**Hand-over note: three-head solar security light**

The customer runs garden and hardware stores. They want a solar security light with three lamp heads and a motion sensor, for householders with no mains outside. It goes on a garage or house wall, 1.5 to 2.4 m up, and stays out in rain, frost and sun. They plan for 200,000 a year.

What they ask for:

- It lights when someone moves within 6 m after dark, over a 100° view.
- Full light is at least 200 lm, for 3.5 hours from a full charge.
- A normal night is 60 calls of 30 s. Two hours of direct sun must make that up.
- Each outer head swings through at least 80°. The panel tilts from level to at least 40°, and the sensor should stay within 15° of level at any tilt.
- Everything is aimed by hand with no more than 20 N, and stays put in a 25 m/s gale.
- A 35 N knock on a head's tip, in any direction, does no lasting harm and doesn't unhook the lamp.
- The householder can hang it and take it down without tools.
- IP65. The battery must not charge below 0 °C or above 45 °C.
- At most 330 mm wide with the heads spread, 180 mm off the wall with the heads facing ahead, and 520 g.
- It mounts with the fixings the stores already pack: 4 x 40 mm countersunk screws in 6 x 30 mm plugs.
- Cost ex works: 7 euros at most.

We make outdoor lamps and small appliances, with our own toolroom, plastics moulding, presswork, circuit-board line and final assembly. Outside suppliers cover die casting, extrusion, rubber, springs, turned parts, glass, batteries, solar cells and standard hardware.

# The design

**What one night and one knock ask**

1. **Energy.** I allow 2.2 W for full light, which at about 100 lm/W gives 220 lm. From a 3.7 V cell that is 0.6 A.
   - One 18650 cell of 2,400 mAh lasts 2.4 / 0.6 = 4 h. An AA-sized lithium cell of about 800 mAh would last 1.3 h.
   - Sixty calls of 30 s use 0.5 h x 0.6 A = 0.3 Ah. A 5.5 V, 1.5 W laminate of 137 x 81 mm gives 0.27 A, or 0.54 Ah in two hours. Half that laminate gives 0.27 Ah and falls short.
2. **The knock.** A side head's tip lies up to 150 mm from the neck's axis, so 35 N puts 35 x 0.15 = 5.3 Nm into the neck. With the neck swivelled fully, the tip is 177 mm forward of the tilt pivot, 62 mm to one side and about 40 mm below it: 35 N x 0.19 m = 6.7 Nm.

**Three heads and a panel within 180 mm of the wall**

3. **The heads hang under the panel.** The panel's front edge is 143 mm off the wall. Heads in front of it would add about 50 mm and miss the 180 mm. A separate panel on a cable needs a second bracket and more screws, which the cost aim rules out. A short neck joins the centre head to the panel.
4. **The side hinges sit behind their heads.** Each head starts 11 mm inboard of its pivot, and the lamp is 292 mm wide at most. A head that started beyond its 9.5 mm radius barrel would add about 19.5 mm a side, 331 mm in all before any gap.
5. **The sensor gets its own hole.** Clear plastic windows block body heat, so a bought lens dome, rated 120° and 8 m, stands 9.75 mm proud of the centre face. The centre window wraps round it.
6. **Many weak LEDs.** 74 LEDs (22 + 26 + 26) share 0.6 A, 8 mA each, so plain FR4 boards carry the heat. A few power LEDs would need metal-backed boards.

**Joints that slip under a hand and hold in a gale**

7. **Seven single-axis joints.** A ball joint would need fewer pieces, but nothing stops it from winding up the wires. Here each side head swings 90° and twists, the neck swivels 45° each way, the centre head nods, and the panel tilts 45°.
8. **A coil spring sets the friction.** The two swings, the nod and the tilt share one spring: 1.8 mm wire, 13.1 mm across, 1.75 coils, pressed from 11 to 7.5 mm. Its rate is 70,000 x 1.8⁴ / (8 x 11.3³ x 1.75) = 36 N/mm, so it pulls with 127 N. If the plastic creeps 0.2 mm it loses 6 percent; a plain tightened screw could lose most of its grip.
9. **Flat rims at the sides, cones in the middle.** With friction at 0.3, a side rim holds 0.3 x 127 N x 8.8 mm = 0.34 Nm. The tilt carries everything, so it bears on a 20° cone: 0.3 x 127 N x 10.1 mm / sin 20° = 1.13 Nm. The spring's end, steel on steel at a friction of 0.15, adds about 0.1 Nm to each.
10. **Moulded axles.** They replace steel pins and nuts, which serves the cost aim. They are 7 mm thick at the sides and 9 mm at the nod and tilt. A screw clamps a washer on the axle's end, so sizes and not driver torque set the spring.
11. **Hollow spigots.** The twists and the swivel turn on spigots with a 5 mm bore for the wires. A screw in the end would block the bore, so a bowed fork of 0.5 mm stainless 301 slides into a groove and draws the spigot in.

**From the neck to the wall**

12. **Deep sections.** A hollow spine, 12 mm wide and 13 mm deep and open toward the panel's inside, runs under the panel back from the neck's socket to the tilt lug. The foot has 3 mm walls and a diagonal rib against twisting.
13. **A wedge and a catch.** Keyhole slots would let go, because a 35 N upward knock beats the lamp's weight of 4.4 N. Instead a tapered tongue drops into tapered rails, with 6.5 mm to spare on each side as it enters, and a sprung tail snaps under a bridge. A finger frees it.

**Rain, sun and wires that cross hinges**

14. **Materials.** The case is ASA, which stands sunlight better than ABS. Windows are polycarbonate; the button cap and screw stoppers are silicone. The general wall is 2 mm: the case has about 800 cm² of skin, so a third millimetre adds 800 x 0.1 x 1.07 = 86 g and breaks the 520 g limit.
15. **Seals.** Sponge strip, 3 mm high and squeezed 1 mm, closes each head. Solid rubber would bow the shells between their four screws. O-rings seal the spigots and dome; silicone seals the laminate, windows and wire holes.
16. **Wires.** Each pair that crosses a hinge loops three quarters of a turn round its axle in an open chamber. It is potted on both sides of the hinge.

**Making 200,000 a year**

- Case pieces, windows and reflectors: injection moulded, with draft, and bosses cored where they can be. Slides form the lugs and side sockets.
- Side bezel, window, reflector and knuckle: each fits left and right, so one design covers 400,000. Only the side shells are handed.
- Wall bracket: hooks and bridge are formed through windows from behind, without slides.
- Spring fork: stamped and bent. Pivot spring: coiled, with ground ends.
- Button cap and stoppers: compression moulded. Cell pad: die-cut foam.
- Circuit boards: etched, placed and reflowed.
- Bought: laminate, cell, thermistor, dome, switch, O-rings, sponge, screws, washers and plugs.

**Order of assembly**

1. Pot the panel's wires in the centre housing's lug; fit the button cap.
2. Fit the neck and its fork to the panel back, join the housing, clamp the nod pivot and pot the spigot.
3. Bed the laminate in the frame, solder it and close the panel.
4. Fit both knuckles with O-rings and forks.
5. Build the side heads, pot their lugs, clamp them to the knuckles and pot the spigots.
6. Lay in the cell with its thermistor. Build up the centre bezel with its window, reflector, LED board, gasket and dome. Solder all wires to the loose control board, the cell last.
7. Screw the board down over the dome, test, and close the centre head.
8. Clamp on the foot. The householder screws up the bracket and lowers the lamp until it clicks.

**Check against the brief**

| Target | Verdict |
|---|---|
| 6 m, 100° | To be tested; lens rated 8 m, 120° |
| 200 lm | To be tested; 220 lm estimated |
| 3.5 h | Not shown; 4 h at a steady 0.6 A, but the light sags with the cell's voltage and frost cuts its capacity, so the LED drive and the discharge must be worked out for 200 lm |
| Night made up in 2 h of sun | Met by the sum, 0.54 Ah for 0.3 Ah |
| Swing 80°, tilt 40° | Met one at a time, 90° and 45°; missed with the neck swivelled fully, where the wall stops one side head about 23° back even under a level panel, see below |
| Sensor within 15° of level | Missed above 33° of panel tilt; 27° down at 45° |
| 20 N by hand | To be tested; 5.5 to 16 N estimated |
| 25 m/s gale | To be tested, the tilt first; it slips at about 1.2 Nm |
| 35 N knock | Missed against a swing stop, where it dents the knuckle's shoulder, and at the neck's notch, which may whiten from 28 N; otherwise to be tested, see below |
| Hang and remove without tools | Met; the tongue drops in, and a finger presses the tail's 1.2 mm catch free |
| IP65 | To be tested |
| Charging 0 to 45 °C | To be tested; a thermistor on the cell blocks the charger |
| 330 mm wide, 180 mm deep | Met, 292 mm and about 160 mm with the heads nodded up |
| 520 g | About 450 g estimated; to be weighed |
| Stores' fixings | Met, three screws and plugs |
| 7 euros | Not costed yet, which must be done before release; moulded axles, shared side pieces and the slide-free bracket serve it |

Trade-offs I accept, except where I say what must change before release; the model still lacks all of those changes:

- The centre head nods up only 18°, and less when swivelled fully one way, because it hangs close under the panel. A longer neck would free it but lengthen the lever. The neck must grow all the same, its stop move and the hump's upper back edge be cut back to clear it, until the head nods up 45 - 15 = 30° straight ahead, and far enough when swivelled to keep the sensor's aim within 15° of level. The length has to be worked out, and the gale, the knock and the side heads' clearance from the wall with it.
- The neck and foot have little to spare: I expect their sections to yield at about 38 N, the foot's perhaps sooner with the neck swivelled fully, and the notch at the neck's barrel may whiten from 28 N. Both, and the notch, must be strengthened to take 35 N with the longer neck. A 35 N push against a swing stop dents the knuckle's shoulder, which must get a larger bearing face.
- With the panel steep or the neck swivelled, a side head swung back can touch the wall. This I don't accept: the foot's 50 mm reach must grow, and the swivel's stops may have to close in too, to be settled together with the longer neck and the 180 mm depth.
- The knuckles' parting line crosses their O-ring grooves, so flash must be kept down there.
- The control board presses the dome's O-ring and gives a little, so spray tests must include samples with a low squeeze.
- The wires bend tightly under the side lugs. They must be fine-stranded, and suit occasional aiming only.
- Bosses and wall junctions reach 5 to 6 mm in places, which lengthens cooling.

design.py (build123d, millimetres) builds the pieces and their assembly, and ends with product, the parts list, where each made piece names the folder of its shop programs. Its other words: bodies: what moves as one, the first standing still; joins: how the copies of a body hold; joints: a tree, each at 0 in the pose drawn; after: joints that move first; holds_by: the pair that keeps a setting, or hand, or load; flexible: thin and springy; stops: copies that meet at the end of a range; springs: their two ends; cables: drawn only; order: each copy with the way it comes from, and how far; show: about six seconds of the product at work; stands: false if it is held, hung or bolted down; mounted: what a wall, door or bench holds; comes_out: pulls right out; limbs: a latch, tab or flap that bends as part of its piece; yearly: how many are made in a year; spec: the ratings, loads, sizes and flows of such a product. Part 1 of 2:

FILE: design.py
"""Solar security light: three LED heads and a motion sensor, hung under a solar panel that tilts on a wall bracket."""
import math
from collections import namedtuple

from build123d import *


WALL = 2
DRAFT = 1
SEAT_DRAFT = 0.6  # where a spigot, spring or rail bears
PLAY = 0.2

# Heads. Their pieces lie face down: y is up, z is the depth behind the face.
CENTRE_W, CENTRE_H, CENTRE_R = 98, 80, 18
OPENING_W, OPENING_H, OPENING_R = 78, 58.5, 9
TONGUE_W, TONGUE_Y, TONGUE_ANGLE, TONGUE_R = 25.5, -0.7, 19, 6
SIDE_L, SIDE_H, SIDE_TAPER, SIDE_R = 89.5, 77.5, 4.7, 17
SIDE_RIM, SIDE_OPENING_R = 10.2, 8
FACE_T, SEAM, HEAD_DEPTH, EDGE_R = 2.5, 9, 16, 3
BEVEL_W, BEVEL_DEPTH = 3, 2
SHELL_STEP, SHELL_DRAFT = 0.4, 3
LIP, GROOVE_W, GROOVE_DEPTH = 1, 1.6, 3  # gasket groove
GASKET_W, GASKET_H, GASKET_SQUEEZE = 1.5, 3, 1  # sponge, so soft that the shells stay flat between their screws
LAP, RIB_H, WINDOW_T = 2, 3, 1.5  # window seat
WINDOW_LAND, WINDOW_BOND = 0.6, 0.4  # the sealant lies in a rebate outside this land
REFLECTOR_H, REFLECTOR_T = 3, 2.4
CUP_AF, CUP_DEPTH, CUP_ANGLE = 8, 1.4, 40
LED_HOLE = (4.2, 3.3)  # round a 2835 LED
POCKET, POCKET_DEPTH = (20, 4.4), 1.4  # for the resistor and the solder joints
LED_BOARD_T, PEG_D, POST_D = 1, 2, 3
REFLECTOR_Z = FACE_T + WINDOW_T
LED_BOARD_Z = REFLECTOR_Z + REFLECTOR_H
LED_BOARD_BACK = LED_BOARD_Z + LED_BOARD_T
SCREW_INSET, BOSS_D, PILOT_D, PILOT_Z = 5.5, 5.4, 1.75, 2  # 2.2 thread-forming screws
SCREW_HOLE_D, SCREW_WELL_D = 2.4, 4.8
STOPPER_L, BARB = 2.8, 0.14  # a stopper's two barbs are larger than their bore by this share

PITCH_X, PITCH_Y, HORN_X = 10.5, 10.2, 28
CENTRE_LEDS = [(i * PITCH_X, j * PITCH_Y) for j in (-2, -1, 0) for i in range(-3, 4) if j < 0 or abs(i) > 1]
CENTRE_LEDS += [(s * HORN_X, j * PITCH_Y) for s in (-1, 1) for j in (1, 2)]
SIDE_FIRST, SIDE_PITCH = 17, 10.8
SIDE_COLUMNS = [(5, 10), (5, 10), (4, 11), (4, 11), (4, 11), (4, 10.2)]  # count and pitch
SIDE_LEDS = [(SIDE_FIRST + i * SIDE_PITCH, (j - (n - 1) / 2) * pitch) for i, (n, pitch) in enumerate(SIDE_COLUMNS) for j in range(n)]
CENTRE_PEGS, SIDE_PEGS = [(-37.5, -14), (37.5, -14)], [(22.5, 25), (65.8, 0)]
CENTRE_POSTS = [(s * x, y) for s in (-1, 1) for x, y in ((39, -19), (33, 24))]
GRIP_X, GRIP_Y = 28, 5.5  # two posts pinch the wires
SIDE_POSTS = [(x, y + s * half) for s in (-1, 1) for x, y, half in ((24, 0, 20), (68, 0, 16), (GRIP_X, GRIP_Y, 2.4))]
CENTRE_FEED, SIDE_FEED = Location((20, -27.5)), Location((77.8, 0), -90)  # the pockets
FEED_PADS = [(3, 0), (7, 0)]  # plus and minus within a pocket

# Sensor, control board, button and cell
DOME_Y, DOME_R, DOME_SUNK, DOME_T = 20.3, 11.25, 1.5, 0.5
DOME_NECK_R = math.sqrt(DOME_R**2 - DOME_SUNK**2)
FLANGE_D, FLANGE_T, DOME_SEAL_D, DOME_SEAL_DEPTH = 28, 1, 26.2, 1.2
CONTROL_W, CONTROL_H, CONTROL_Y, CONTROL_Z, CONTROL_T = 42, 48, 11, 9.5, 1.6
PIR_H = CONTROL_Z - DOME_SUNK  # the element stands on its leads in the focus of the lenses
CONTROL_SCREWS = [(-15.5, 30), (15.5, 30), (0, DOME_Y - (DOME_SEAL_D + BOSS_D) / 2 - PLAY)]  # round the dome, which the board presses on its O-ring
CONTROL_PADS = {"panel": [(-18, 16), (-18, 12)], "left": [(18, 4), (18, 0)], "right": [(-18, 4), (-18, 0)],
                "centre": [(18, -6), (18, -10)], "cell": [(-18, -6), (-18, -10)], "thermistor": [(-18, 24), (-18, 20)]}  # plus and minus
BUTTON_Y, RECESS_D, RECESS_Z, CAP_HOLE_D = -6, 16, 30, 8
CAP_D, CAP_T, BEAD_D, BEAD_T = 12, 1.5, 9.6, 1.2
PLUNGER_D, KNOB_H, MEMBRANE_T = 4, 2, 0.7
SWITCH_W, SWITCH_BODY_H, SWITCH_H, SWITCH_STEM_D, SWITCH_TRAVEL = 6, 3.5, 9.5, 3.5, 0.25  # 6 x 6 tactile switch
CELL_D, CELL_L, CELL_Y, CELL_Z = 18.4, 65, -24, 20  # 18650 cell
CELL_BAY, CRADLE_X, RIB_T, FOAM = 66, 18, 1.4, (30, 10, 4)
NTC, NTC_X, NTC_LEAD_D = (6, 3, 2), -10, 0.5  # the thermistor lies on the cell
HUMP_W, HUMP_TOP_W, HUMP_TOP, HUMP_R = 74, 50, 22, 5
HUMP_SHOULDER, HUMP_BOTTOM, HUMP_DEPTH = 8, -36.5, 40

# Pivots. Each runs along z: the lug lies on z = 0, and its cone and axle point down into a barrel.
# The screw clamps a washer on the axle's end, so the sizes set the spring, which draws lug and barrel together with 130 N.
BARREL_R, BARREL_H = 9.5, 12
RIM, CONE_H, NOSE_D, TILT_R = 1.5, 2, 16.5, 12
RELIEF = 0.3  # a face that must not bear stands back so far
CHAMBER_H, FLOOR_T, DECK, PLINTH_GAP = 6.5, 2, 2.5, 1.7
Axle = namedtuple("Axle", "d pilot_d pilot_l mouth_d mouth_l")  # its pilot is blind, and the screw passes freely through the mouth
SIDE_AXLE = Axle(7, 2.8, 15, 3.6, 1)  # for a 3.5 thread-forming screw
MAIN_AXLE = Axle(9, 3.4, 22, 4.3, 6)  # carries all three heads; its 4.2 screw runs through the root into a boss
AXLE_PLAY, ROOT_R, MAIN_BOSS = 0.8, 1.5, (8.4, 8.5)
Pivot = namedtuple("Pivot", "barrel_r cone_angle axle wire_r")  # wire_r places the wires' hole in the lug
SWING_PIVOT, NOD_PIVOT, TILT_PIVOT = Pivot(BARREL_R, 20, SIDE_AXLE, 5.8), Pivot(10.5, 30, MAIN_AXLE, 6.4), Pivot(TILT_R, 20, MAIN_AXLE, None)
SPRING_D, SPRING_WIRE, SPRING_COILS, SPRING_FREE, SPRING_H = 13.1, 1.8, 1.75, 11, 7.5
SPRING_PLAY = 0.5  # in its pocket, where the coils swell as they are pressed
PIVOT_WASHER, PRISE = (16, 4.3, 1.2), 0.4  # penny washer M4; it meets the barrel's nose when the joint is prised open so far
SPRING_AT = CHAMBER_H + FLOOR_T
AXLE_L = SPRING_AT + SPRING_H
WIRE_D, WIRE_PITCH, WIRE_HOLE = 1.1, 1.6, (4, 2.2)  # 26 AWG
LOOP_GAP, LOOP_STEP = 1.6, 30  # the service loop: its distance from the axle, and the degrees between its points
SHOULDER_W, SHOULDER_T, SHOULDER_H, SHOULDER_CORE = 16, 5.4, 5, (2.4, 7)  # ends the swing
LUG_X, LUG_Z, LUG_H = 11, 30, 12.5  # on a side head
GUSSET_L, GUSSET_H, GUSSET_T, GUSSET_PITCH = 62, 12, 1.8, 8  # carry the lug's moment along the shell
PIVOT_X, PIVOT_Z = 63, 28  # side pivots, on the centre head
NECK_Y, NECK_Z, NECK_LUG_H = 11.5, 52, 9
NOD_GUSSET_Y, NOD_GUSSET_L, NOD_RIB_T, NOD_RIB_Z = 7.5, 15, 1.6, 28  # gussets outside and a rib inside tie the neck's lug to the hump
SWING, SWING_POSE, TILT = 90, 16, 45
TWIST, SWIVEL, NOD_UP = (-45, 75), (-45, 45), 18

# Spigots. Each points to -x from its barrel, and a spring fork behind the socket draws it in with 80 N.
STEM_D, STEM_DROP = 13, 4
BORE_D, THROAT_D, POTTING_L = 5, 3.8, 4  # for the wires
REACH, COLLAR_D, COLLAR_T = 17, 20, 2.5  # a side knuckle bears on the rim of its collar
SOCKET_D, SOCKET_L, SOCKET_OUTER_D = 12, 12, 21
KEY_W, KEY_L, KEY_R, SECTOR_R = 5, 6, 8.2, 8.8  # ends the twist
NECK_REACH, TAPER_R, TAPER_L, TAPER_ANGLE, TAPER_SINK = 29, 9.2, 3.5, 15, 0.6  # the neck bears on a taper, which has room to wear in
NECK_SOCKET_R, DOG_H = 11.5, 4  # two dogs end the swivel
SEAL_AT, SEAL_W, SEAL_ROOT_D = 9.2, 2, 9.6  # for an O-ring 9.5 x 1.5
GROOVE_D, FORK_GROOVE_W, SPIGOT_END = 8.6, 1.2, 3
FORK_T, FORK_W, FORK_SLOT, FORK_TOE, FORK_HEEL, FORK_TAB = 0.5, 21, 8.8, 9, 19.5, 4
FORK_RISE, FORK_BEND_R, FORK_FREE = 0.4, 2.5, 8  # its bow as fitted, and the degrees that it is bent further
FORK_AT = SOCKET_L + FORK_RISE + FORK_T
SPIGOT_L = FORK_AT + SPIGOT_END

# Panel. The origin lies in the seam, under the middle of the laminate.
LAMINATE = (137, 81, 2.5)  # 5.5 V laminate
STRIPS, STRIP_PITCH, STRIP, RIBBON_W = 11, 11.1, (10, 79), 1.5
SOLAR_PAD_X, SOLAR_PAD_D, PAD_HOLE_D = 58.5, 5, 9  # the solder joints are potted in these holes with sealant
FRAME, FRAME_SHIFT, FRAME_TOP, FRAME_H, SKIRT_H = (148, 104), -3, (143, 87), 9, 2
BED_Z, BED_PLAY, BACK_LIP = 5, 1, 1.2
BOND, PANEL_PILOT_L = 1, 5.1  # the screw bosses stand so far above the bed, and the sealant fills the gap
PANEL_SCREWS = [(s * x, y) for s in (-1, 1) for x, y in ((62, -34), (62, 34), (28, 34))]
WELL_W, WELL_L, WELL_X, WELL_DEPTH = 22, 48, 11, 5  # long enough to slide the fork on
BACK_RIB_X, BACK_RIB_L, SPINE_W, SPINE_H = 20, 33, 12, 13
PANEL_Y, PANEL_Z = 57, NECK_Y + NECK_REACH + SOCKET_L + WELL_DEPTH  # from the middle of the centre head's face
NECK_SOCKET = (0, NECK_Z - PANEL_Y, -WELL_DEPTH - SOCKET_L)

# Wall mount. The foot's tongue wedges into tapered rails, and its tail snaps under a bridge.
TILT_Y, TILT_DROP, TILT_LUG_H = 35, 17, 16
FOOT_REACH, FOOT_DROP, FOOT_WALL, FOOT_ARM_H = 50, 49, 3, 11  # from the pivot to the back of the tongue and to its tip
CHEEK_L, CHEEK_END = 18, 40  # the arm is as wide as the barrel's nose up to the first, and narrows to pass the rails
SLIDE_H, SLIDE_W, SLIDE_ANGLE, SLIDE_T = 42, 30, 10, (3, 4.4)  # the tongue: its width at the tip, its thickness at tip and top
TAIL_W, TAIL_T, TAIL_L, TAIL_GAP = 12, 1.8, 31, 2.7
CATCH_H, CATCH_L, CATCH_PLAY = 1.2, 4, 0.8
BRACKET, BRACKET_Y, BRACKET_T, BRIDGE_Y, BRIDGE_L = (82, 62), 9, 3.5, -20, 4
RAIL_T, RAIL_L, HOOK_W = 3, 37, 5
WALL_SCREWS = [(-33, 26), (33, 26), (0, 8)]  # 4 x 40 countersunk screws in 6 mm plugs
WALL_SCREW_L, WALL_HOLE_D, WALL_HEAD_D, PLUG_D, PLUG_BORE, PLUG_L = 40, 4.4, 8, 6, 3, 30

UP = (Align.CENTER, Align.CENTER, Align.MIN)


def level(z):
    return Plane.XY.offset(z)


def tan(angle):
    return math.tan(math.radians(angle))


def polar(radius, angle):
    return radius * math.cos(math.radians(angle)), radius * math.sin(math.radians(angle))


def grown(shape, by, hole=None):
    """The shape offset outward, or the band between two offsets."""
    with BuildSketch() as sketch:
        offset(shape, by, mode=Mode.ADD)
        if hole is not None:
            offset(shape, hole, mode=Mode.SUBTRACT)
    return sketch.sketch


def side_shape(inset, radius):
    half = SIDE_H / 2 - inset / math.cos(math.radians(SIDE_TAPER))
    with BuildSketch() as sketch:
        Polygon([(x, s * (half - x * tan(SIDE_TAPER))) for x, s in ((inset, 1), (inset, -1), (SIDE_L - inset, -1), (SIDE_L - inset, 1))], align=None)
        fillet(sketch.vertices(), radius)
    return sketch.sketch


def side_outline():
    return side_shape(0, SIDE_R)


def side_opening():
    return side_shape(SIDE_RIM, SIDE_OPENING_R)


def centre_outline():
    with BuildSketch() as sketch:
        RectangleRounded(CENTRE_W, CENTRE_H, CENTRE_R)
    return sketch.sketch


def centre_opening():
    top = TONGUE_W / 2 + (OPENING_H - TONGUE_Y) * tan(TONGUE_ANGLE)
    with BuildSketch() as sketch:
        RectangleRounded(OPENING_W, OPENING_H, OPENING_R)
        Polygon((-TONGUE_W / 2, TONGUE_Y), (TONGUE_W / 2, TONGUE_Y), (top, OPENING_H), (-top, OPENING_H), align=None, mode=Mode.SUBTRACT)
        fillet(sketch.vertices().sort_by(lambda v: abs(v.X))[:4], TONGUE_R)
    return sketch.sketch


FRAME_OUTLINE = Pos(0, FRAME_SHIFT) * Rectangle(*FRAME)


def corner_screws(outline):
    return [arc @ 0.5 for arc in grown(outline, -SCREW_INSET).edges().filter_by(GeomType.CIRCLE)]


def lug_profile(radius, root, swing=0):
    """A round end with drafted flanks that run down to the root. The -x flank stops the swing at 0, the flat of a heel at the other end."""
    heel = min(45 - DRAFT / 2, 2 * swing / 3)
    x, y = polar(radius, DRAFT)
    foot = x + (root + y) * tan(DRAFT)
    with BuildSketch() as sketch:
        Circle(radius)
        Polygon((-foot, -root), (foot, -root), (x, y), (-x, y), align=None)
        if swing:
            Polygon((0, 0), polar(radius, 180 - swing - 2 * heel), polar(radius / polar(1, heel)[0], 180 - swing - heel), polar(radius, 180 - swing), align=None)
    return sketch.sketch


def pilot_hole(axle):
    """Runs from the end of a lug's axle toward +y."""
    bore, mouth, draft = axle.pilot_d / 2, axle.mouth_d / 2, (axle.pilot_l - axle.mouth_l) * tan(SEAT_DRAFT) / 2
    with BuildPart() as part:
        with BuildSketch(), Locations((0, -AXLE_L)):
            Polygon((0, 0), (mouth + axle.mouth_l * tan(SEAT_DRAFT), 0), (mouth, axle.mouth_l), (bore + draft, axle.mouth_l), (bore - draft, axle.pilot_l), (0, axle.pilot_l), align=None)
        revolve(axis=Axis.Y)
    return part.part


def lug(radius, root, height, swing, pivot):
    """Stands along z, with its face on y = 0; its cone and axle point to -y, over a low plinth."""
    far, cone, axle, plinth = 2 * radius, pivot.barrel_r - RIM, pivot.axle.d / 2, -radius - PLINTH_GAP
    with BuildPart() as part:
        with BuildSketch(Plane.XZ):
            add(lug_profile(radius, root, swing))
        extrude(amount=far, both=True)
        with BuildSketch(Plane.YZ):
            Polygon((-AXLE_L - LIP, -root), (height + root * tan(DRAFT), -root), (height - far * tan(DRAFT), far), (0, far), (0, plinth),
                    (-AXLE_L - PLAY, plinth - AXLE_L * tan(SEAT_DRAFT)), align=None)
        extrude(amount=far, both=True, mode=Mode.INTERSECT)
        fillet(part.faces().sort_by(Axis.Y)[-1].edges().filter_by(lambda e: e.center().Z > 1 - root), WALL)
        with BuildSketch() as section:
            Polygon((0, 0), (cone, 0), (cone - CONE_H * tan(pivot.cone_angle), -CONE_H), (axle + (AXLE_L - CONE_H) * tan(SEAT_DRAFT), -CONE_H), (axle, -AXLE_L), (0, -AXLE_L), align=None)
            fillet(section.vertices().group_by(Axis.Y)[1].sort_by(Axis.X)[0], ROOT_R)
        revolve(axis=Axis.Y)
        add(pilot_hole(pivot.axle), mode=Mode.SUBTRACT)
    return part.part


def wire_hole(pivot):
    """Through a lug's cone and deck, beside the axle."""
    with BuildPart() as part:
        with BuildSketch(Plane.XZ.offset(CONE_H + LIP / 2)), Locations((0, -pivot.wire_r)):
            SlotOverall(*WIRE_HOLE)
        extrude(amount=-CONE_H - LIP / 2 - DECK - PLAY, taper=SEAT_DRAFT)
    return part.part


def lug_room(radius, root, height, swing):
    """The hollow of a lug and its plinth."""
    plinth = -radius - PLINTH_GAP - WALL
    with BuildPart() as part:
        with BuildSketch(Plane.XZ):
            add(lug_profile(radius - WALL, root, swing))
        extrude(amount=2 * radius, both=True)
        with BuildSketch(Plane.YZ):
            Polygon((LIP - AXLE_L, -root), (height - WALL + root * tan(DRAFT), -root), (height - WALL - radius * tan(DRAFT), radius),
                    (DECK + radius * tan(SEAT_DRAFT), radius), (DECK + plinth * tan(SEAT_DRAFT), plinth), (WALL - AXLE_L, plinth), align=None)
        extrude(amount=radius, both=True, mode=Mode.INTERSECT)
    return part.part


def main_lug_room(radius, root, height, swing):
    """The hollow of a lug with a boss behind its deck for the long screw, and the pocket that cores this boss from outside."""
    width, length = MAIN_BOSS
    with BuildPart() as boss:
        with BuildSketch(level(radius)):
            Rectangle(width, length, align=(Align.CENTER, Align.MIN))
        extrude(amount=-radius - width / 2, taper=SEAT_DRAFT)
        fillet(boss.faces().sort_by(Axis.Z)[0].edges().filter_by(Axis.Y), width / 2 - LIP / 2)
    with BuildPart() as pocket:
        with BuildSketch(level(radius + WALL)), Locations((0, DECK)):
            Rectangle(width - 2 * WALL, length - DECK - WALL, align=(Align.CENTER, Align.MIN))
        extrude(amount=width / 2 - radius - WALL, taper=DRAFT)
    return [lug_room(radius, root, height, swing) - boss.part, pocket.part]


def barrel_room(pivot, play=0):
    """The seat of a lug's cone, an open chamber for the wires, and the spring's pocket under its floor."""
    mouth, deep, hole, pocket = pivot.barrel_r - RIM + play, CONE_H + RELIEF, (pivot.axle.d + AXLE_PLAY) / 2, (SPRING_D + SPRING_PLAY) / 2
    wall = mouth - deep * tan(pivot.cone_angle)
    with BuildPart() as part:
        with BuildSketch(Plane.XZ):
            Polygon((0, 0), (mouth, 0), (wall, -deep), (wall - PLAY / 2, -CHAMBER_H), (hole, -CHAMBER_H), (hole, -SPRING_AT),
                    (pocket, -SPRING_AT), (pocket + SPRING_H * tan(SEAT_DRAFT), -AXLE_L), (0, -AXLE_L), align=None)
        revolve(axis=Axis.Z)
    return part.part


def sector(turn):
    """The room that a key sweeps; it points to +x at 0."""
    with BuildSketch() as sketch:
        Polygon((0, 0), *[polar(SOCKET_OUTER_D, a) for a in (turn[0], sum(turn) / 2, turn[1])], align=None)
        offset(amount=KEY_W / 2)
    return sketch.sketch


def socket_bore(turn):
    """Runs inward along z, with a sector for the knuckle's key and lead-ins for the O-ring."""
    bore, floor = SOCKET_D / 2, KEY_L + PLAY
    with BuildPart() as part:
        extrude(sector(turn), SOCKET_L, dir=(0, 0, 1), taper=SEAT_DRAFT)
        with BuildSketch(Plane.XZ):
            Polygon((0, 0), (SECTOR_R, 0), (SECTOR_R - PLAY / 2, floor), (bore + LIP / 2, floor), (0, floor + SOCKET_D + LIP), align=None)
        revolve(axis=Axis.Z, mode=Mode.INTERSECT)
        Cone(bore + SOCKET_L * tan(SEAT_DRAFT), bore, SOCKET_L + PLAY, align=UP)
        Cone(bore + LIP, bore, 2 * LIP, align=UP)
        Cylinder(SECTOR_R, RELIEF, align=UP)
    return part.part


def neck_bore():
    """Runs inward along z, from the sectors for the neck's dogs through the taper to the O-ring's bore."""
    bore, floor, skirt = SOCKET_D / 2, TAPER_L + TAPER_SINK, DOG_H + TAPER_SINK
    with BuildPart() as part:
        with BuildSketch(Plane.XZ):
            Polygon((0, -skirt), (TAPER_R + 2 * PLAY, -skirt), (TAPER_R + PLAY, 0), (TAPER_R, 0), (TAPER_R - floor * tan(TAPER_ANGLE), floor),
                    (bore + LIP / 2, floor), (bore + PLAY / 2, floor + LIP), (bore, SOCKET_L), (0, SOCKET_L), align=None)
        revolve(axis=Axis.Z)
        with BuildSketch(level(-skirt)), PolarLocations(0, 2, 90):
            add(sector(SWIVEL))
        extrude(amount=skirt, taper=SEAT_DRAFT)
    return part.part

def bezel(outline, opening):
    with BuildPart() as part:
        with BuildSketch(level(SEAM)):
            add(outline)
        extrude(amount=-SEAM, taper=2 * DRAFT)
        fillet(part.faces().sort_by(Axis.Z)[0].edges(), EDGE_R)
        with BuildSketch(level(SEAM)):
            add(grown(outline, -2 * LIP - GROOVE_W))
        extrude(amount=FACE_T - SEAM, taper=DRAFT, mode=Mode.SUBTRACT)
        with BuildSketch(level(FACE_T)):  # fence round the window
            add(grown(opening, LAP + PLAY + LIP, LAP + PLAY))
        extrude(amount=RIB_H)
        with Locations(level(FACE_T)), Locations(*corner_screws(outline)):
            Cone(BOSS_D / 2, BOSS_D / 2 - PLAY / 2, SEAM - FACE_T, align=UP)
        with BuildSketch(level(SEAM)), Locations(*corner_screws(outline)):
            Circle(PILOT_D / 2)
        extrude(amount=PILOT_Z - SEAM, taper=SEAT_DRAFT, mode=Mode.SUBTRACT)
        with BuildSketch(level(SEAM)):
            add(grown(outline, -LIP, -LIP - GROOVE_W))
        extrude(amount=-GROOVE_DEPTH, mode=Mode.SUBTRACT)
        with BuildSketch():
            add(opening)
        extrude(amount=FACE_T, mode=Mode.SUBTRACT)
        with BuildSketch():
            add(grown(opening, BEVEL_W))
        extrude(amount=BEVEL_DEPTH, taper=math.degrees(math.atan2(BEVEL_W, BEVEL_DEPTH)), mode=Mode.SUBTRACT)
    return part.part


def make_side_bezel():
    return bezel(side_outline(), side_opening())

def make_centre_bezel():
    with BuildPart() as part:
        add(bezel(centre_outline(), centre_opening()))
        with Locations((0, DOME_Y, FACE_T)):
            CounterBoreHole(DOME_NECK_R + PLAY / 2, DOME_SEAL_D / 2, DOME_SEAL_DEPTH)
        with Locations(level(FACE_T)), Locations(*CONTROL_SCREWS):
            Cone(BOSS_D / 2, BOSS_D / 2 - PLAY / 2, CONTROL_Z - FACE_T, align=UP)
        with BuildSketch(level(CONTROL_Z)), Locations(*CONTROL_SCREWS):
            Circle(PILOT_D / 2)
        extrude(amount=PILOT_Z - CONTROL_Z, taper=SEAT_DRAFT, mode=Mode.SUBTRACT)
    return part.part


def tray(outline, start, end, taper, radius):
    with BuildPart() as part:
        with BuildSketch(level(start)):
            add(outline)
        extrude(amount=end - start, taper=taper)
        fillet(part.faces().sort_by(Axis.Z)[-1].edges(), radius)
    return part.part


def shell(outline, posts, outside, inside):
    """The back of a head, with what stands on it (outside) and the hollows of that (inside)."""
    with BuildPart() as part:
        add(tray(grown(outline, -SHELL_STEP), SEAM, HEAD_DEPTH, SHELL_DRAFT, EDGE_R))
        add(outside)
        add(tray(grown(outline, -LIP - GROOVE_W), SEAM, HEAD_DEPTH - WALL, SHELL_DRAFT, EDGE_R - WALL), mode=Mode.SUBTRACT)
        add(inside, mode=Mode.SUBTRACT)
        with BuildSketch(level(SEAM)):  # presses the gasket
            add(grown(outline, -LIP - PLAY, PLAY - LIP - GROOVE_W))
        extrude(amount=GASKET_H - GASKET_SQUEEZE - GROOVE_DEPTH)
        with Locations(level(SEAM)), Locations(*corner_screws(outline)):
            Cone(SCREW_WELL_D / 2 + RIB_T, SCREW_WELL_D / 2 + RIB_T + PLAY / 2, HEAD_DEPTH - WALL - SEAM + PLAY, align=UP)
            Cylinder(SCREW_HOLE_D / 2, WALL, align=UP, mode=Mode.SUBTRACT)
        with Locations(level(SEAM + WALL)), Locations(*corner_screws(outline)):
            Cone(SCREW_WELL_D / 2 - PLAY / 2, SCREW_WELL_D / 2, HEAD_DEPTH - SEAM - WALL, align=UP, mode=Mode.SUBTRACT)
        with Locations(level(LED_BOARD_BACK)), Locations(*posts):  # press the LED board forward
            Cone(POST_D / 2 - PLAY, POST_D / 2, HEAD_DEPTH - WALL - LED_BOARD_BACK + PLAY, align=UP)
    return part.part


def gussets(length):
    """A pair that stands on z = 0 and falls away from a lug toward +x."""
    with BuildPart() as part:
        with BuildSketch(), GridLocations(0, GUSSET_PITCH, 1, 2):
            Rectangle(length, GUSSET_T, align=(Align.MIN, Align.CENTER))
        extrude(amount=GUSSET_H, taper=SEAT_DRAFT)
        with BuildSketch(Plane.XZ):
            Polygon((0, 0), (length, 0), (length, LIP), (0, GUSSET_H), align=None)
        extrude(amount=GUSSET_PITCH, both=True, mode=Mode.INTERSECT)
    return part.part


def make_left_shell():
    at, sizes = Pos(LUG_X, 0, LUG_Z), (BARREL_R, LUG_Z - SEAM - WALL, LUG_H, SWING)
    outside = [at * lug(*sizes, SWING_PIVOT), Pos(LUG_X + BARREL_R - LIP, LUG_H / 2, HEAD_DEPTH) * gussets(GUSSET_L)]
    return shell(side_outline(), SIDE_POSTS, outside, [at * lug_room(*sizes), at * wire_hole(SWING_PIVOT)])


def make_right_shell():
    return mirror(make_left_shell(), Plane.YZ)


def hump_outline():
    half = [(HUMP_W / 2, HUMP_BOTTOM), (HUMP_W / 2, HUMP_SHOULDER), (HUMP_TOP_W / 2, HUMP_TOP)]
    with BuildSketch() as sketch:
        Polygon(half + [(-x, y) for x, y in half[::-1]], align=None)
        fillet(sketch.vertices(), HUMP_R)
    return sketch.sketch


def arch(radius, start, end):
    """A round-topped bar across the hump, on the axis of the side sockets."""
    with BuildPart() as part:
        with BuildSketch(Plane((start, -STEM_DROP, PIVOT_Z), (0, 1, 0), (1, 0, 0))):
            add(lug_profile(radius, PIVOT_Z - SEAM - WALL))
        extrude(amount=end - start)
    return part.part


NECK = Pos(-STEM_DROP, NECK_Y, NECK_Z) * Rot(0, 0, 90)


def make_centre_housing():
    face, seat, base, back = PIVOT_X - REACH, PIVOT_X - REACH - SOCKET_L, HEAD_DEPTH - EDGE_R, HUMP_DEPTH - WALL + PLAY
    sizes = (BARREL_R, NECK_Z - HUMP_DEPTH + EDGE_R, NECK_LUG_H, SWING)
    outside = [tray(hump_outline(), base, HUMP_DEPTH, DRAFT, EDGE_R), arch(SOCKET_OUTER_D / 2, -face, face), NECK * mirror(lug(*sizes, NOD_PIVOT), Plane.YZ),
               Pos(LIP - STEM_DROP - NECK_LUG_H, NOD_GUSSET_Y, HUMP_DEPTH) * Rot(0, 0, 180) * gussets(NOD_GUSSET_L)]
    inside = [tray(grown(hump_outline(), -WALL), base, HUMP_DEPTH - WALL, DRAFT, EDGE_R - WALL), arch(SOCKET_OUTER_D / 2 - WALL, WALL - face, face - WALL),
              *[NECK * mirror(room, Plane.YZ) for room in main_lug_room(*sizes)], NECK * wire_hole(NOD_PIVOT)]
    with BuildPart() as part:
        add(shell(centre_outline(), CENTRE_POSTS, outside, inside))
        for s in (-1, 1):
            with BuildSketch(level(back)), Locations((s * (seat + WALL / 2 - (back - PIVOT_Z) * tan(SEAT_DRAFT)), -STEM_DROP)):  # seat of the fork
                Rectangle(WALL, FORK_W + LIP)
            extrude(amount=SEAM + LIP - back, taper=SEAT_DRAFT)
            with Locations(Plane((s * (seat + LIP), -STEM_DROP, PIVOT_Z), z_dir=(s, 0, 0))):
                Cylinder(SOCKET_OUTER_D / 2 - PLAY, SOCKET_L - LIP, align=UP)
            add(Plane((s * face, -STEM_DROP, PIVOT_Z), (0, 1, 0), (-s, 0, 0)) * socket_bore(sorted(s * a for a in TWIST)), mode=Mode.SUBTRACT)
        with BuildSketch(level(HUMP_DEPTH - LIP)), Locations((-STEM_DROP - NECK_LUG_H / 2, NECK_Y)):  # carries the lug's walls on to the hump's top and the button's recess
            Rectangle(NECK_LUG_H, 2 * BARREL_R)
            with Locations((0, NOD_RIB_T)):
                Rectangle(NECK_LUG_H - 2 * NOD_RIB_T, 2 * BARREL_R, mode=Mode.SUBTRACT)
        extrude(amount=NOD_RIB_Z + LIP - HUMP_DEPTH, taper=SEAT_DRAFT)
        with BuildSketch(level(HUMP_DEPTH - WALL)):  # cradle for the cell
            with Locations((0, HUMP_BOTTOM + RIB_T)), GridLocations(2 * CRADLE_X, 0, 2, 1):
                Rectangle(WALL - PLAY, CELL_D + WALL + LIP, align=(Align.CENTER, Align.MIN))
        extrude(amount=CELL_Z + 2 * WALL - HUMP_DEPTH, taper=SEAT_DRAFT)
        with Locations(Plane((0, CELL_Y, CELL_Z), z_dir=(1, 0, 0))):
            Cylinder(CELL_D / 2 + PLAY / 2, CELL_L, mode=Mode.SUBTRACT)
        with BuildSketch(level(HUMP_DEPTH - WALL)):  # its end stops, beside the solder tabs
            with Locations((0, CELL_Y - WALL)), GridLocations(CELL_BAY + WALL + LIP, 0, 2, 1):
                Rectangle(WALL + LIP, RIB_T)
        extrude(amount=CELL_Z - HUMP_DEPTH, taper=SEAT_DRAFT)
        with Locations((0, BUTTON_Y, RECESS_Z - WALL)):  # recess for the button
            Cone(RECESS_D / 2 + WALL - PLAY, RECESS_D / 2 + WALL, HUMP_DEPTH - RECESS_Z + PLAY, align=UP)
            Cylinder(CAP_HOLE_D / 2, WALL, align=UP, mode=Mode.SUBTRACT)
        with Locations((0, BUTTON_Y, RECESS_Z)):
            Cone(RECESS_D / 2 - PLAY, RECESS_D / 2, HUMP_DEPTH - RECESS_Z + LIP, align=UP, mode=Mode.SUBTRACT)
    return part.part


def window(opening):
    with BuildPart() as part:
        with BuildSketch():
            add(grown(opening, LAP))
        extrude(amount=WINDOW_T)
        with BuildSketch():
            add(grown(opening, LAP + LIP, WINDOW_LAND))
        extrude(amount=WINDOW_BOND, mode=Mode.SUBTRACT)
    return part.part


def make_centre_window():
    return window(centre_opening())


def make_side_window():
    return window(side_opening())


def reflector(opening, leds, pegs, feed):
    front = REFLECTOR_H - REFLECTOR_T
    with BuildPart() as part:
        with BuildSketch():
            add(grown(opening, LAP))
        extrude(amount=REFLECTOR_H)
        with BuildSketch():
            add(grown(opening, PLAY))
        extrude(amount=front, mode=Mode.SUBTRACT)
        with BuildSketch(level(front)), Locations(*leds):
            RegularPolygon(CUP_AF / 2, 6, major_radius=False)
        extrude(amount=CUP_DEPTH, taper=CUP_ANGLE, mode=Mode.SUBTRACT)
        with Locations(*leds):
            Box(*LED_HOLE, REFLECTOR_H, align=UP, mode=Mode.SUBTRACT)
        with Locations(Pos(0, 0, REFLECTOR_H) * feed):
            Box(*POCKET, 2 * POCKET_DEPTH, mode=Mode.SUBTRACT)
        with Locations(level(REFLECTOR_H)), Locations(*pegs):
            Cylinder(PEG_D / 2, LED_BOARD_T + LIP, align=UP)
    return part.part


def make_centre_reflector():
    return reflector(centre_opening(), CENTRE_LEDS, CENTRE_PEGS, CENTRE_FEED)


def make_side_reflector():
    return reflector(side_opening(), SIDE_LEDS, SIDE_PEGS, SIDE_FEED)


def led_board(opening, pegs, turn):
    """Lies with its LEDs upward, and is turned over into its head."""
    with BuildPart() as part:
        with BuildSketch():
            add(grown(opening, LAP))
            with Locations(*[(turn * Pos(peg)).position for peg in pegs]):
                Circle(PEG_D / 2 + PLAY / 2, mode=Mode.SUBTRACT)
        extrude(amount=LED_BOARD_T)
    return part.part


CENTRE_TURN, SIDE_TURN = Rot(0, 180, 0), Rot(180, 0, 0)


def make_centre_led_board():
    return led_board(centre_opening(), CENTRE_PEGS, CENTRE_TURN)


def make_side_led_board():
    return led_board(side_opening(), SIDE_PEGS, SIDE_TURN)


def make_screw_stopper():
    """Keeps the rain out of a screw's well, with two barbs."""
    root, barb, step = SCREW_WELL_D / 2, SCREW_WELL_D / 2 * (1 + BARB), STOPPER_L / 6
    with BuildPart() as part:
        with BuildSketch(Plane.XZ):
            Polygon((0, 0), (root - PLAY, 0), (barb, 2 * step), (root, 3 * step), (barb, 5 * step), (barb, STOPPER_L), (0, STOPPER_L), align=None)
        revolve(axis=Axis.Z)
    return part.part


def make_control_board():
    with BuildPart() as part:
        with BuildSketch():
            with Locations((0, CONTROL_Y)):
                RectangleRounded(CONTROL_W, CONTROL_H, WALL)
            with Locations(*CONTROL_SCREWS):
                Circle(SCREW_HOLE_D / 2, mode=Mode.SUBTRACT)
        extrude(amount=CONTROL_T)
    return part.part


def make_button_cap():
    """Its flange and bead pinch the floor of the recess (z = 0); a membrane carries the knob and the plunger, which ends just short of the switch."""
    tip = CONTROL_Z + CONTROL_T + SWITCH_H + PLAY - RECESS_Z
    neck, bead, skirt = CAP_HOLE_D / 2 + PLAY, 2 * PLAY - WALL, CAP_HOLE_D / 2 - LIP
    with BuildPart() as part:
        with BuildSketch(Plane.XZ) as section:
            Polygon((0, tip), (PLUNGER_D / 2, tip), (PLUNGER_D / 2, CAP_T - MEMBRANE_T), (skirt, CAP_T - MEMBRANE_T), (skirt, bead - BEAD_T - LIP), (neck - 2 * PLAY, bead - BEAD_T - LIP),
                    (BEAD_D / 2, bead - LIP / 2), (BEAD_D / 2, bead), (neck, bead), (neck, 0), (CAP_D / 2, 0), (CAP_D / 2, CAP_T),
                    (PLUNGER_D / 2, CAP_T), (PLUNGER_D / 2, CAP_T + KNOB_H), (0, CAP_T + KNOB_H), align=None)
            fillet([section.vertices().group_by(one)[-1].sort_by(other)[-1] for one, other in ((Axis.X, Axis.Y), (Axis.Y, Axis.X))], LIP)
        revolve(axis=Axis.Z)
    return part.part


def make_cell_pad():
    with BuildPart() as part:
        with BuildSketch():
            RectangleRounded(*FOAM[:2], LIP)
        extrude(amount=FOAM[2])
    return part.part


STEM_AXIS = Axis((0, 0, -STEM_DROP), (1, 0, 0))


def wire_passage(reach):
    """Runs straight from the barrel's open chamber to the end of the spigot."""
    throat, end = BARREL_R + WALL, reach + SPIGOT_L
    with BuildPart() as part:
        with BuildSketch(level(-STEM_DROP)):
            Polygon((-SWING_PIVOT.wire_r, 0), (-SWING_PIVOT.wire_r, THROAT_D / 2 - PLAY / 2), (-BARREL_R, THROAT_D / 2), (-throat, BORE_D / 2 - (end - throat) * tan(SEAT_DRAFT)),
                    (-end, BORE_D / 2), (-end, 0), align=None)
        revolve(axis=STEM_AXIS)
    return part.part


def knuckle(pivot, reach, collar, lean, face, play):
    """Barrel, stem and spigot. collar: the outline from stem to spigot; lean turns the shoulder; face: the height of the barrel's rim; play: round the lug's cone."""
    shaft, turned = SOCKET_D / 2 - PLAY / 2, Rot(0, 0, -lean)
    with BuildPart() as part:
        with BuildSketch(Plane((-reach, 0, -STEM_DROP))) as section:
            Polygon((reach, 0), (reach, STEM_D / 2), *collar, (-SOCKET_L, shaft), (-SPIGOT_L, shaft), (-SPIGOT_L, 0), align=None)
            chamfer(section.vertices().group_by(Axis.X)[0].sort_by(Axis.Y)[-1], LIP / 2)
            for start, width, root in ((SEAL_AT - SEAL_W / 2, SEAL_W, SEAL_ROOT_D), (FORK_AT - FORK_GROOVE_W, FORK_GROOVE_W, GROOVE_D)):
                flare, rim = (SOCKET_D - root) / 2 * tan(2 * DRAFT), SOCKET_D / 2
                Polygon((-start, root / 2), (flare - start, rim), (-start - width - flare, rim), (-start - width, root / 2), align=None, mode=Mode.SUBTRACT)
        revolve(axis=STEM_AXIS)
        with Locations(turned * Pos(-BARREL_R - PLAY, 0, face)):
            Box(2 * STEM_D, 2 * STEM_D, STEM_D, align=(Align.MIN, Align.CENTER, Align.MIN), mode=Mode.SUBTRACT)
        with BuildSketch(level(-STEM_DROP)), Locations(turned * Pos(-BARREL_R - PLAY / 2, 0)):
            Rectangle(SHOULDER_T, SHOULDER_W, align=(Align.MAX, Align.CENTER))
        extrude(amount=STEM_DROP + SHOULDER_H, taper=SEAT_DRAFT)
        with BuildSketch(level(SHOULDER_H)), Locations(turned * Pos(-BARREL_R - WALL, 0)):
            Rectangle(*SHOULDER_CORE, align=(Align.MAX, Align.CENTER))
        extrude(amount=LIP - SHOULDER_H, taper=DRAFT, mode=Mode.SUBTRACT)
        for height in (STEM_DROP + face, STEM_DROP - BARREL_H):
            with BuildSketch(level(-STEM_DROP)):
                Circle(pivot.barrel_r)
            extrude(amount=height, taper=SEAT_DRAFT)
        fillet(part.faces().sort_by(Axis.Z).filter_by(Plane.XY)[0].edges(), LIP)
        with BuildSketch(level(-BARREL_H)):
            Circle(NOSE_D / 2)
        extrude(amount=BARREL_H + PRISE - AXLE_L, taper=DRAFT)
        add([barrel_room(pivot, play), wire_passage(reach)], mode=Mode.SUBTRACT)
    return part.part


def make_knuckle():
    """A side head's lug bears on the flat rim of the barrel, and its cone only centres it."""
    rim, root = COLLAR_D / 2, SOCKET_D / 2 - PLAY / 2 + SOCKET_L * tan(SEAT_DRAFT)
    collar = [(COLLAR_T, STEM_D / 2), (COLLAR_T - PLAY, rim), *[((r - SECTOR_R) * tan(2 * DRAFT), r) for r in (rim, root)]]
    with BuildPart() as part:
        add(knuckle(SWING_PIVOT, REACH, collar, lean=0, face=0, play=PLAY / 2))
        with Locations((LIP - REACH, 0, -STEM_DROP)):
            Box(KEY_L + LIP, KEY_W, KEY_R, align=(Align.MAX, Align.CENTER, Align.MIN))
        add(wire_passage(REACH), mode=Mode.SUBTRACT)
    return part.part


def make_neck():
    """Carries all three heads, so it brakes harder: on the lug's cone, and on its own taper."""
    collar = [(TAPER_SINK + PLAY, STEM_D / 2), (TAPER_SINK, TAPER_R), (0, TAPER_R), (-TAPER_L, TAPER_R - TAPER_L * tan(TAPER_ANGLE)), (-TAPER_L - PLAY, SOCKET_D / 2)]
    x, y = polar(NOD_PIVOT.barrel_r - PLAY / 4, 90 + NOD_UP)
    with BuildPart() as part:
        add(knuckle(NOD_PIVOT, NECK_REACH, collar, lean=NOD_UP, face=-RELIEF, play=0))
        with BuildSketch(level(-STEM_DROP)), Locations((TAPER_SINK - NECK_REACH, 0)):
            Rectangle(DOG_H, 2 * NECK_SOCKET_R, align=(Align.MIN, Align.CENTER))
        extrude(amount=KEY_W / 2, both=True, taper=SEAT_DRAFT)
        with BuildSketch(level(-STEM_DROP)):  # haunches lead the barrel into the stem, and clear the hump at the upper stop
            Polygon((x, y), (x - y / tan(NOD_UP), 0), (x, -y), align=None)
        extrude(amount=STEM_DROP - RELIEF, both=True, taper=SEAT_DRAFT)
        add([barrel_room(NOD_PIVOT), wire_passage(NECK_REACH)], mode=Mode.SUBTRACT)
    return part.part


def fork_line():
    """The underside of a fork as fitted: toe, crest, heel and the end of the tab."""
    heel = FORK_RISE * (1 - FORK_HEEL / (FORK_HEEL - FORK_BEND_R))
    return [(FORK_TOE, 0), (0, FORK_RISE), (-FORK_HEEL, heel), (-FORK_HEEL, FORK_TAB)]


def make_spring_fork():
    """Slides into a spigot's groove without spreading, and is pressed flatter by it as it goes."""
    with BuildPart() as part:
        with BuildSketch(Plane.XZ):
            with BuildLine():
                FilletPolyline(*fork_line(), radius=FORK_BEND_R)
                offset(amount=FORK_T, side=Side.RIGHT)
            make_face()
        extrude(amount=FORK_W / 2, both=True)
        with BuildSketch(), Locations((FORK_TOE, 0)):
            SlotCenterToCenter(2 * FORK_TOE, FORK_SLOT)
        extrude(amount=FORK_TAB, both=True, mode=Mode.SUBTRACT)
    return part.part


def make_pivot_spring():
    return ring(SPRING_D, SPRING_D - 2 * SPRING_WIRE, SPRING_H)

def make_panel_frame():
    bed = (LAMINATE[0] + 2 * BED_PLAY, LAMINATE[1] + 2 * BED_PLAY)
    with BuildPart() as room:
        with BuildSketch(level(BACK_LIP)):
            add(grown(FRAME_OUTLINE, -WALL))
        with BuildSketch(level(FRAME_H - WALL)):
            Rectangle(FRAME_TOP[0] - WALL, FRAME_TOP[1])
        loft()
        extrude(room.faces().sort_by(Axis.Z)[0], BACK_LIP)
        with BuildSketch(level(BED_Z - WALL)):
            Rectangle(FRAME[0], bed[1] + 2 * WALL)
        extrude(amount=FRAME_H, taper=-SHELL_DRAFT, mode=Mode.SUBTRACT)
    with BuildPart() as part:
        with BuildSketch(level(SKIRT_H)), Locations((0, FRAME_SHIFT)):
            Rectangle(*FRAME)
        with BuildSketch(level(FRAME_H)):
            Rectangle(*FRAME_TOP)
        loft(ruled=True)
        extrude(part.faces().sort_by(Axis.Z)[0], SKIRT_H)
        fillet(part.edges().filter_by(lambda e: e.center().Z > 0), LIP / 2)
        add(room.part, mode=Mode.SUBTRACT)
        with BuildSketch(level(BED_Z)):
            Rectangle(*bed)
        extrude(amount=FRAME_H - BED_Z, taper=-SHELL_DRAFT, mode=Mode.SUBTRACT)
        with Locations(*PANEL_SCREWS):
            Cylinder(BOSS_D / 2, BED_Z + BOND, align=UP)
            Cone(PILOT_D / 2 + PANEL_PILOT_L * tan(SEAT_DRAFT), PILOT_D / 2, PANEL_PILOT_L, align=UP, mode=Mode.SUBTRACT)
        with Locations((FORK_HEEL + RELIEF + POST_D / 2, NECK_SOCKET[1] + FORK_W / 4, LIP - WELL_DEPTH)):  # keeps the neck's fork in
            Cone(POST_D / 2 - PLAY, POST_D / 2, WELL_DEPTH + BED_Z - WALL, align=UP)
        with GridLocations(2 * SOLAR_PAD_X, 0, 2, 1):
            Hole(PAD_HOLE_D / 2)
    return part.part


TILT_LUG = Plane((0, TILT_Y, -TILT_DROP), (0, -1, 0), (0, 0, -1)).location


def make_panel_back():
    well, sizes, skirt = (WELL_X, NECK_SOCKET[1]), (TILT_R, TILT_DROP, TILT_LUG_H, TILT), DOG_H + TAPER_SINK
    front, rear = (0, NECK_SOCKET[1] + NECK_SOCKET_R - WALL - LIP), (-TILT_LUG_H / 2, TILT_Y - TILT_R + WALL - RELIEF)
    with BuildSketch() as spine:  # a hollow beam from the neck's socket to the lug
        Polygon([(x + s * SPINE_W / 2, y) for s, (x, y) in ((-1, front), (1, front), (1, rear), (-1, rear))], align=None)
    with BuildPart() as part:
        with BuildSketch(), Locations((0, FRAME_SHIFT)):
            RectangleRounded(*FRAME, LIP / 2)
        extrude(amount=-WALL, taper=SHELL_DRAFT)
        with BuildSketch():
            add(grown(FRAME_OUTLINE, -WALL - PLAY, -WALL - PLAY - BACK_LIP))
            with Locations(*PANEL_SCREWS):  # cups of sealant round the frame's bosses
                Circle((BOSS_D + LIP) / 2 + BACK_LIP)
                Circle((BOSS_D + LIP) / 2, mode=Mode.SUBTRACT)
        extrude(amount=BACK_LIP - PLAY)
        with BuildSketch(), Locations((0, TILT_Y - BACK_RIB_L / 2 + BOSS_D)), GridLocations(2 * BACK_RIB_X, 0, 2, 1):
            Rectangle(RIB_T, BACK_RIB_L)
        extrude(amount=BED_Z - WALL)
        extrude(Pos(0, 0, -WALL) * spine.sketch, -SPINE_H, taper=DRAFT)
        with BuildSketch(), Locations(well):
            RectangleRounded(WELL_L + 2 * WALL, WELL_W + 2 * WALL, LIP + WALL)
        extrude(amount=-WELL_DEPTH - WALL, taper=DRAFT)
        with Locations(Pos(NECK_SOCKET) * Pos(0, 0, -skirt)):
            Cone(NECK_SOCKET_R, NECK_SOCKET_R + PLAY, SOCKET_L + skirt, align=UP)
        add(TILT_LUG * lug(*sizes, TILT_PIVOT))
        with BuildSketch(), Locations(well):
            RectangleRounded(WELL_L, WELL_W, LIP)
        extrude(amount=-WELL_DEPTH, taper=DRAFT, mode=Mode.SUBTRACT)
        with BuildSketch():
            add(grown(spine.sketch, -WALL))
            with Locations(well):
                Rectangle(WELL_L, WELL_W + 2 * WALL, mode=Mode.SUBTRACT)
        extrude(amount=-SPINE_H, taper=DRAFT, mode=Mode.SUBTRACT)
        with BuildSketch(), Locations((front[0] - LIP, front[1] + LIP)):  # cores the socket's wall where the spine meets it
            SlotOverall(SPINE_W - WALL, WALL)
        extrude(amount=WALL - SPINE_H, taper=DRAFT, mode=Mode.SUBTRACT)
        add([Pos(NECK_SOCKET) * neck_bore(), *[TILT_LUG * room for room in main_lug_room(*sizes)]], mode=Mode.SUBTRACT)
        with Locations(*PANEL_SCREWS):
            Hole(SCREW_HOLE_D / 2)
    return part.part


def slide_edge(y):
    """Half the tongue's width, y above its tip."""
    return SLIDE_W / 2 + y * tan(SLIDE_ANGLE)


def slide_front(y):
    """The tongue's thickness, y above its tip."""
    return SLIDE_T[0] + (SLIDE_T[1] - SLIDE_T[0]) * y / SLIDE_H


def slide_outline(low, high, more=0):
    with BuildSketch() as sketch:
        Polygon([(s * (slide_edge(y) + more), y) for s, y in ((-1, low), (1, low), (1, high), (-1, high))], align=None)
    return sketch.sketch


def foot_tongue():
    """Lies as in the bracket, with its back on z = 0 and its tip on y = 0."""
    tip, front, catch = SLIDE_T[0], TAIL_GAP + TAIL_T, BRIDGE_Y - CATCH_PLAY
    with BuildPart() as part:
        with BuildSketch(Plane.YZ):
            Polygon((0, 0), (SLIDE_H, 0), (SLIDE_H, SLIDE_T[1]), (0, tip), align=None)
        extrude(amount=slide_edge(SLIDE_H), both=True, taper=SEAT_DRAFT)
        extrude(slide_outline(0, SLIDE_H), 2 * tip, mode=Mode.INTERSECT)
        with BuildSketch(Plane.YZ):  # the tail, which a finger presses toward the wall to free the lamp
            Polygon((3 * CATCH_L, TAIL_GAP), (LIP, front), (catch, front), (catch, front + CATCH_H), (catch - LIP, front + CATCH_H), (catch - CATCH_L, front),
                    (-TAIL_L, front), (-TAIL_L, TAIL_GAP), (-LIP, TAIL_GAP), (LIP, LIP), align=None)
        extrude(amount=TAIL_W / 2, both=True, taper=SEAT_DRAFT)
    return part.part


FOOT_TONGUE = Pos(FOOT_REACH, -FOOT_DROP) * Rot(0, -90, 0)


def make_tilt_foot():
    """The pivot runs along z and the wall lies toward +x."""
    start, end, top, nose = TILT_R + PLAY, FOOT_REACH - LIP, SLIDE_H - FOOT_DROP, AXLE_L - PRISE
    with BuildSketch() as shoulder:  # its face ends the tilt both ways
        Polygon((start, -TILT_R), (end, top - 2 * TILT_R), (end, top - PLAY), (start, TILT_R), align=None)
    with BuildSketch() as arm:
        add(shoulder.sketch)
        Circle(TILT_R)
        Rectangle(start, 2 * TILT_R, align=(Align.MIN, Align.CENTER))
    with BuildPart() as part:
        extrude(arm.sketch, nose, taper=SEAT_DRAFT)
        with BuildSketch(Plane.XZ):
            Polygon((-start, 0), (-start, FOOT_ARM_H), (-TILT_R / 2, FOOT_ARM_H), (0, nose), (CHEEK_L, nose), (CHEEK_END, FOOT_ARM_H), (end, FOOT_ARM_H), (end, 0), align=None)
        extrude(amount=FOOT_DROP, both=True, mode=Mode.INTERSECT)
        extrude(shoulder.sketch, -FOOT_ARM_H, taper=SEAT_DRAFT)
        for outline, hub, mouth, floor in ((arm, NOSE_D / 2 + LIP, nose, FOOT_ARM_H - LIP), (arm, TILT_R, nose, FOOT_WALL), (shoulder, TILT_R, -FOOT_ARM_H, 0)):
            with BuildSketch(level(mouth)) as pocket:
                add(grown(outline.sketch, -FOOT_WALL))
                Circle(hub, mode=Mode.SUBTRACT)
                with Locations((0, FOOT_WALL - TILT_R)):  # a rib across the arm's diagonal keeps it from twisting
                    Rectangle(2 * end, WALL, align=(Align.CENTER, Align.MAX), mode=Mode.SUBTRACT)
                fillet(pocket.vertices(), LIP)
            extrude(amount=floor - mouth, taper=DRAFT, mode=Mode.SUBTRACT)
        with BuildSketch(level(FOOT_ARM_H)):
            Circle(NOSE_D / 2)
        extrude(amount=nose - FOOT_ARM_H, taper=DRAFT)
        add(Rot(180, 0, 0) * barrel_room(TILT_PIVOT), mode=Mode.SUBTRACT)
        Box(2 * start, 2 * start, RELIEF, align=UP, mode=Mode.SUBTRACT)
        add(FOOT_TONGUE * foot_tongue())
    return part.part


def rail_windows():
    """Open the bracket under its hooks and its bridge, so that it needs no slide."""
    with BuildPart() as part:
        with BuildSketch():
            add(slide_outline(-LIP, RAIL_L + 2 * PLAY, (BRACKET_T + SLIDE_T[1]) * tan(DRAFT)))
            add(slide_outline(-LIP, SLIDE_H, -HOOK_W - 2 * PLAY), mode=Mode.SUBTRACT)
        extrude(amount=BRACKET_T + SLIDE_T[1], taper=DRAFT)
        with BuildSketch(Plane.YZ):
            Polygon((-SLIDE_H, 0), (SLIDE_H, 0), *[(y, BRACKET_T + slide_front(y)) for y in (SLIDE_H, -SLIDE_H)], align=None)
        extrude(amount=BRACKET[0], both=True, mode=Mode.INTERSECT)
        with BuildSketch(), Locations((0, BRIDGE_Y)):
            Rectangle(TAIL_W + 2 * WALL, 2 * BRIDGE_L + LIP)
        extrude(amount=BRACKET_T + TAIL_GAP + TAIL_T + PLAY / 2, taper=DRAFT)
    return part.part


def make_wall_bracket():
    """Its back lies on z = 0; the foot slides down to y = 0."""
    with BuildPart() as part:
        with BuildSketch(), Locations((0, BRACKET_Y)):
            RectangleRounded(*BRACKET, HUMP_R)
        extrude(amount=BRACKET_T, taper=SHELL_DRAFT)
        with BuildSketch(level(BRACKET_T)):
            add(slide_outline(0, RAIL_L, RAIL_T))
            add(slide_outline(0, RAIL_L, -HOOK_W), mode=Mode.SUBTRACT)
            with Locations((0, BRIDGE_Y + BRIDGE_L / 2)):
                Rectangle(TAIL_W + 2 * WALL + 2 * RAIL_T, BRIDGE_L)
        extrude(amount=SLIDE_T[1] + RAIL_T - LIP / 2, taper=DRAFT)
        add(rail_windows(), mode=Mode.SUBTRACT)
        with Locations(level(BRACKET_T)), Locations(*WALL_SCREWS):
            CounterSinkHole(WALL_HOLE_D / 2, WALL_HEAD_D / 2 + PLAY, counter_sink_angle=90)
    return part.part


# Bought pieces

CELL_SKIN = 0.3  # the cells lie just under the laminate's clear face


def make_solar_laminate():
    with BuildPart() as part:
        with BuildSketch():
            RectangleRounded(*LAMINATE[:2], LIP)
        extrude(amount=LAMINATE[2])
        with Locations(level(LAMINATE[2] - CELL_SKIN)), GridLocations(STRIP_PITCH, 0, STRIPS, 1):
            Box(*STRIP, CELL_SKIN, align=UP, mode=Mode.SUBTRACT)
    return part.part


def make_solar_cells():
    with BuildPart() as part:
        with Locations(level(LAMINATE[2] - CELL_SKIN)), GridLocations(STRIP_PITCH, 0, STRIPS, 1):
            Box(*STRIP, CELL_SKIN, align=UP)
    return part.part


def make_solar_conductors():
    with BuildPart() as part:
        with BuildSketch(level(LAMINATE[2])):
            Rectangle(STRIPS * STRIP_PITCH + WALL, RIBBON_W)
        extrude(amount=0.1)
        with Locations((0, 0, -0.1)), GridLocations(2 * SOLAR_PAD_X, 0, 2, 1):
            Cylinder(SOLAR_PAD_D / 2, 0.1, align=UP)
    return part.part


def make_sensor_dome():
    """The Fresnel facets that cover its inside are left out."""
    inner = DOME_R - DOME_T
    mouth = math.sqrt(inner**2 - DOME_SUNK**2)
    with BuildPart() as part:
        with BuildSketch(Plane.XZ):
            with BuildLine():
                RadiusArc((0, DOME_SUNK - DOME_R), (DOME_NECK_R, 0), -DOME_R)
                Polyline((DOME_NECK_R, 0), (DOME_NECK_R, FACE_T), (FLANGE_D / 2, FACE_T), (FLANGE_D / 2, FACE_T + FLANGE_T), (mouth + LIP + PLAY, FACE_T + FLANGE_T),
                         (mouth + LIP, CONTROL_Z), (mouth, CONTROL_Z), (mouth, 0))
                RadiusArc((mouth, 0), (0, DOME_SUNK - inner), inner)
                Line((0, DOME_SUNK - inner), (0, DOME_SUNK - DOME_R))
            make_face()
        revolve(axis=Axis.Z)
        with Locations((0, -DOME_SEAL_D / 2)):  # its flat lies against the lower screw's boss
            Box(FLANGE_D, WALL, FLANGE_D, align=(Align.CENTER, Align.MAX, Align.MIN), mode=Mode.SUBTRACT)
    return part.part


def gasket(outline):
    inset = LIP + (GROOVE_W - GASKET_W) / 2
    with BuildPart() as part:
        with BuildSketch():
            add(grown(outline, -inset, -inset - GASKET_W))
        extrude(amount=GASKET_H)
    return part.part
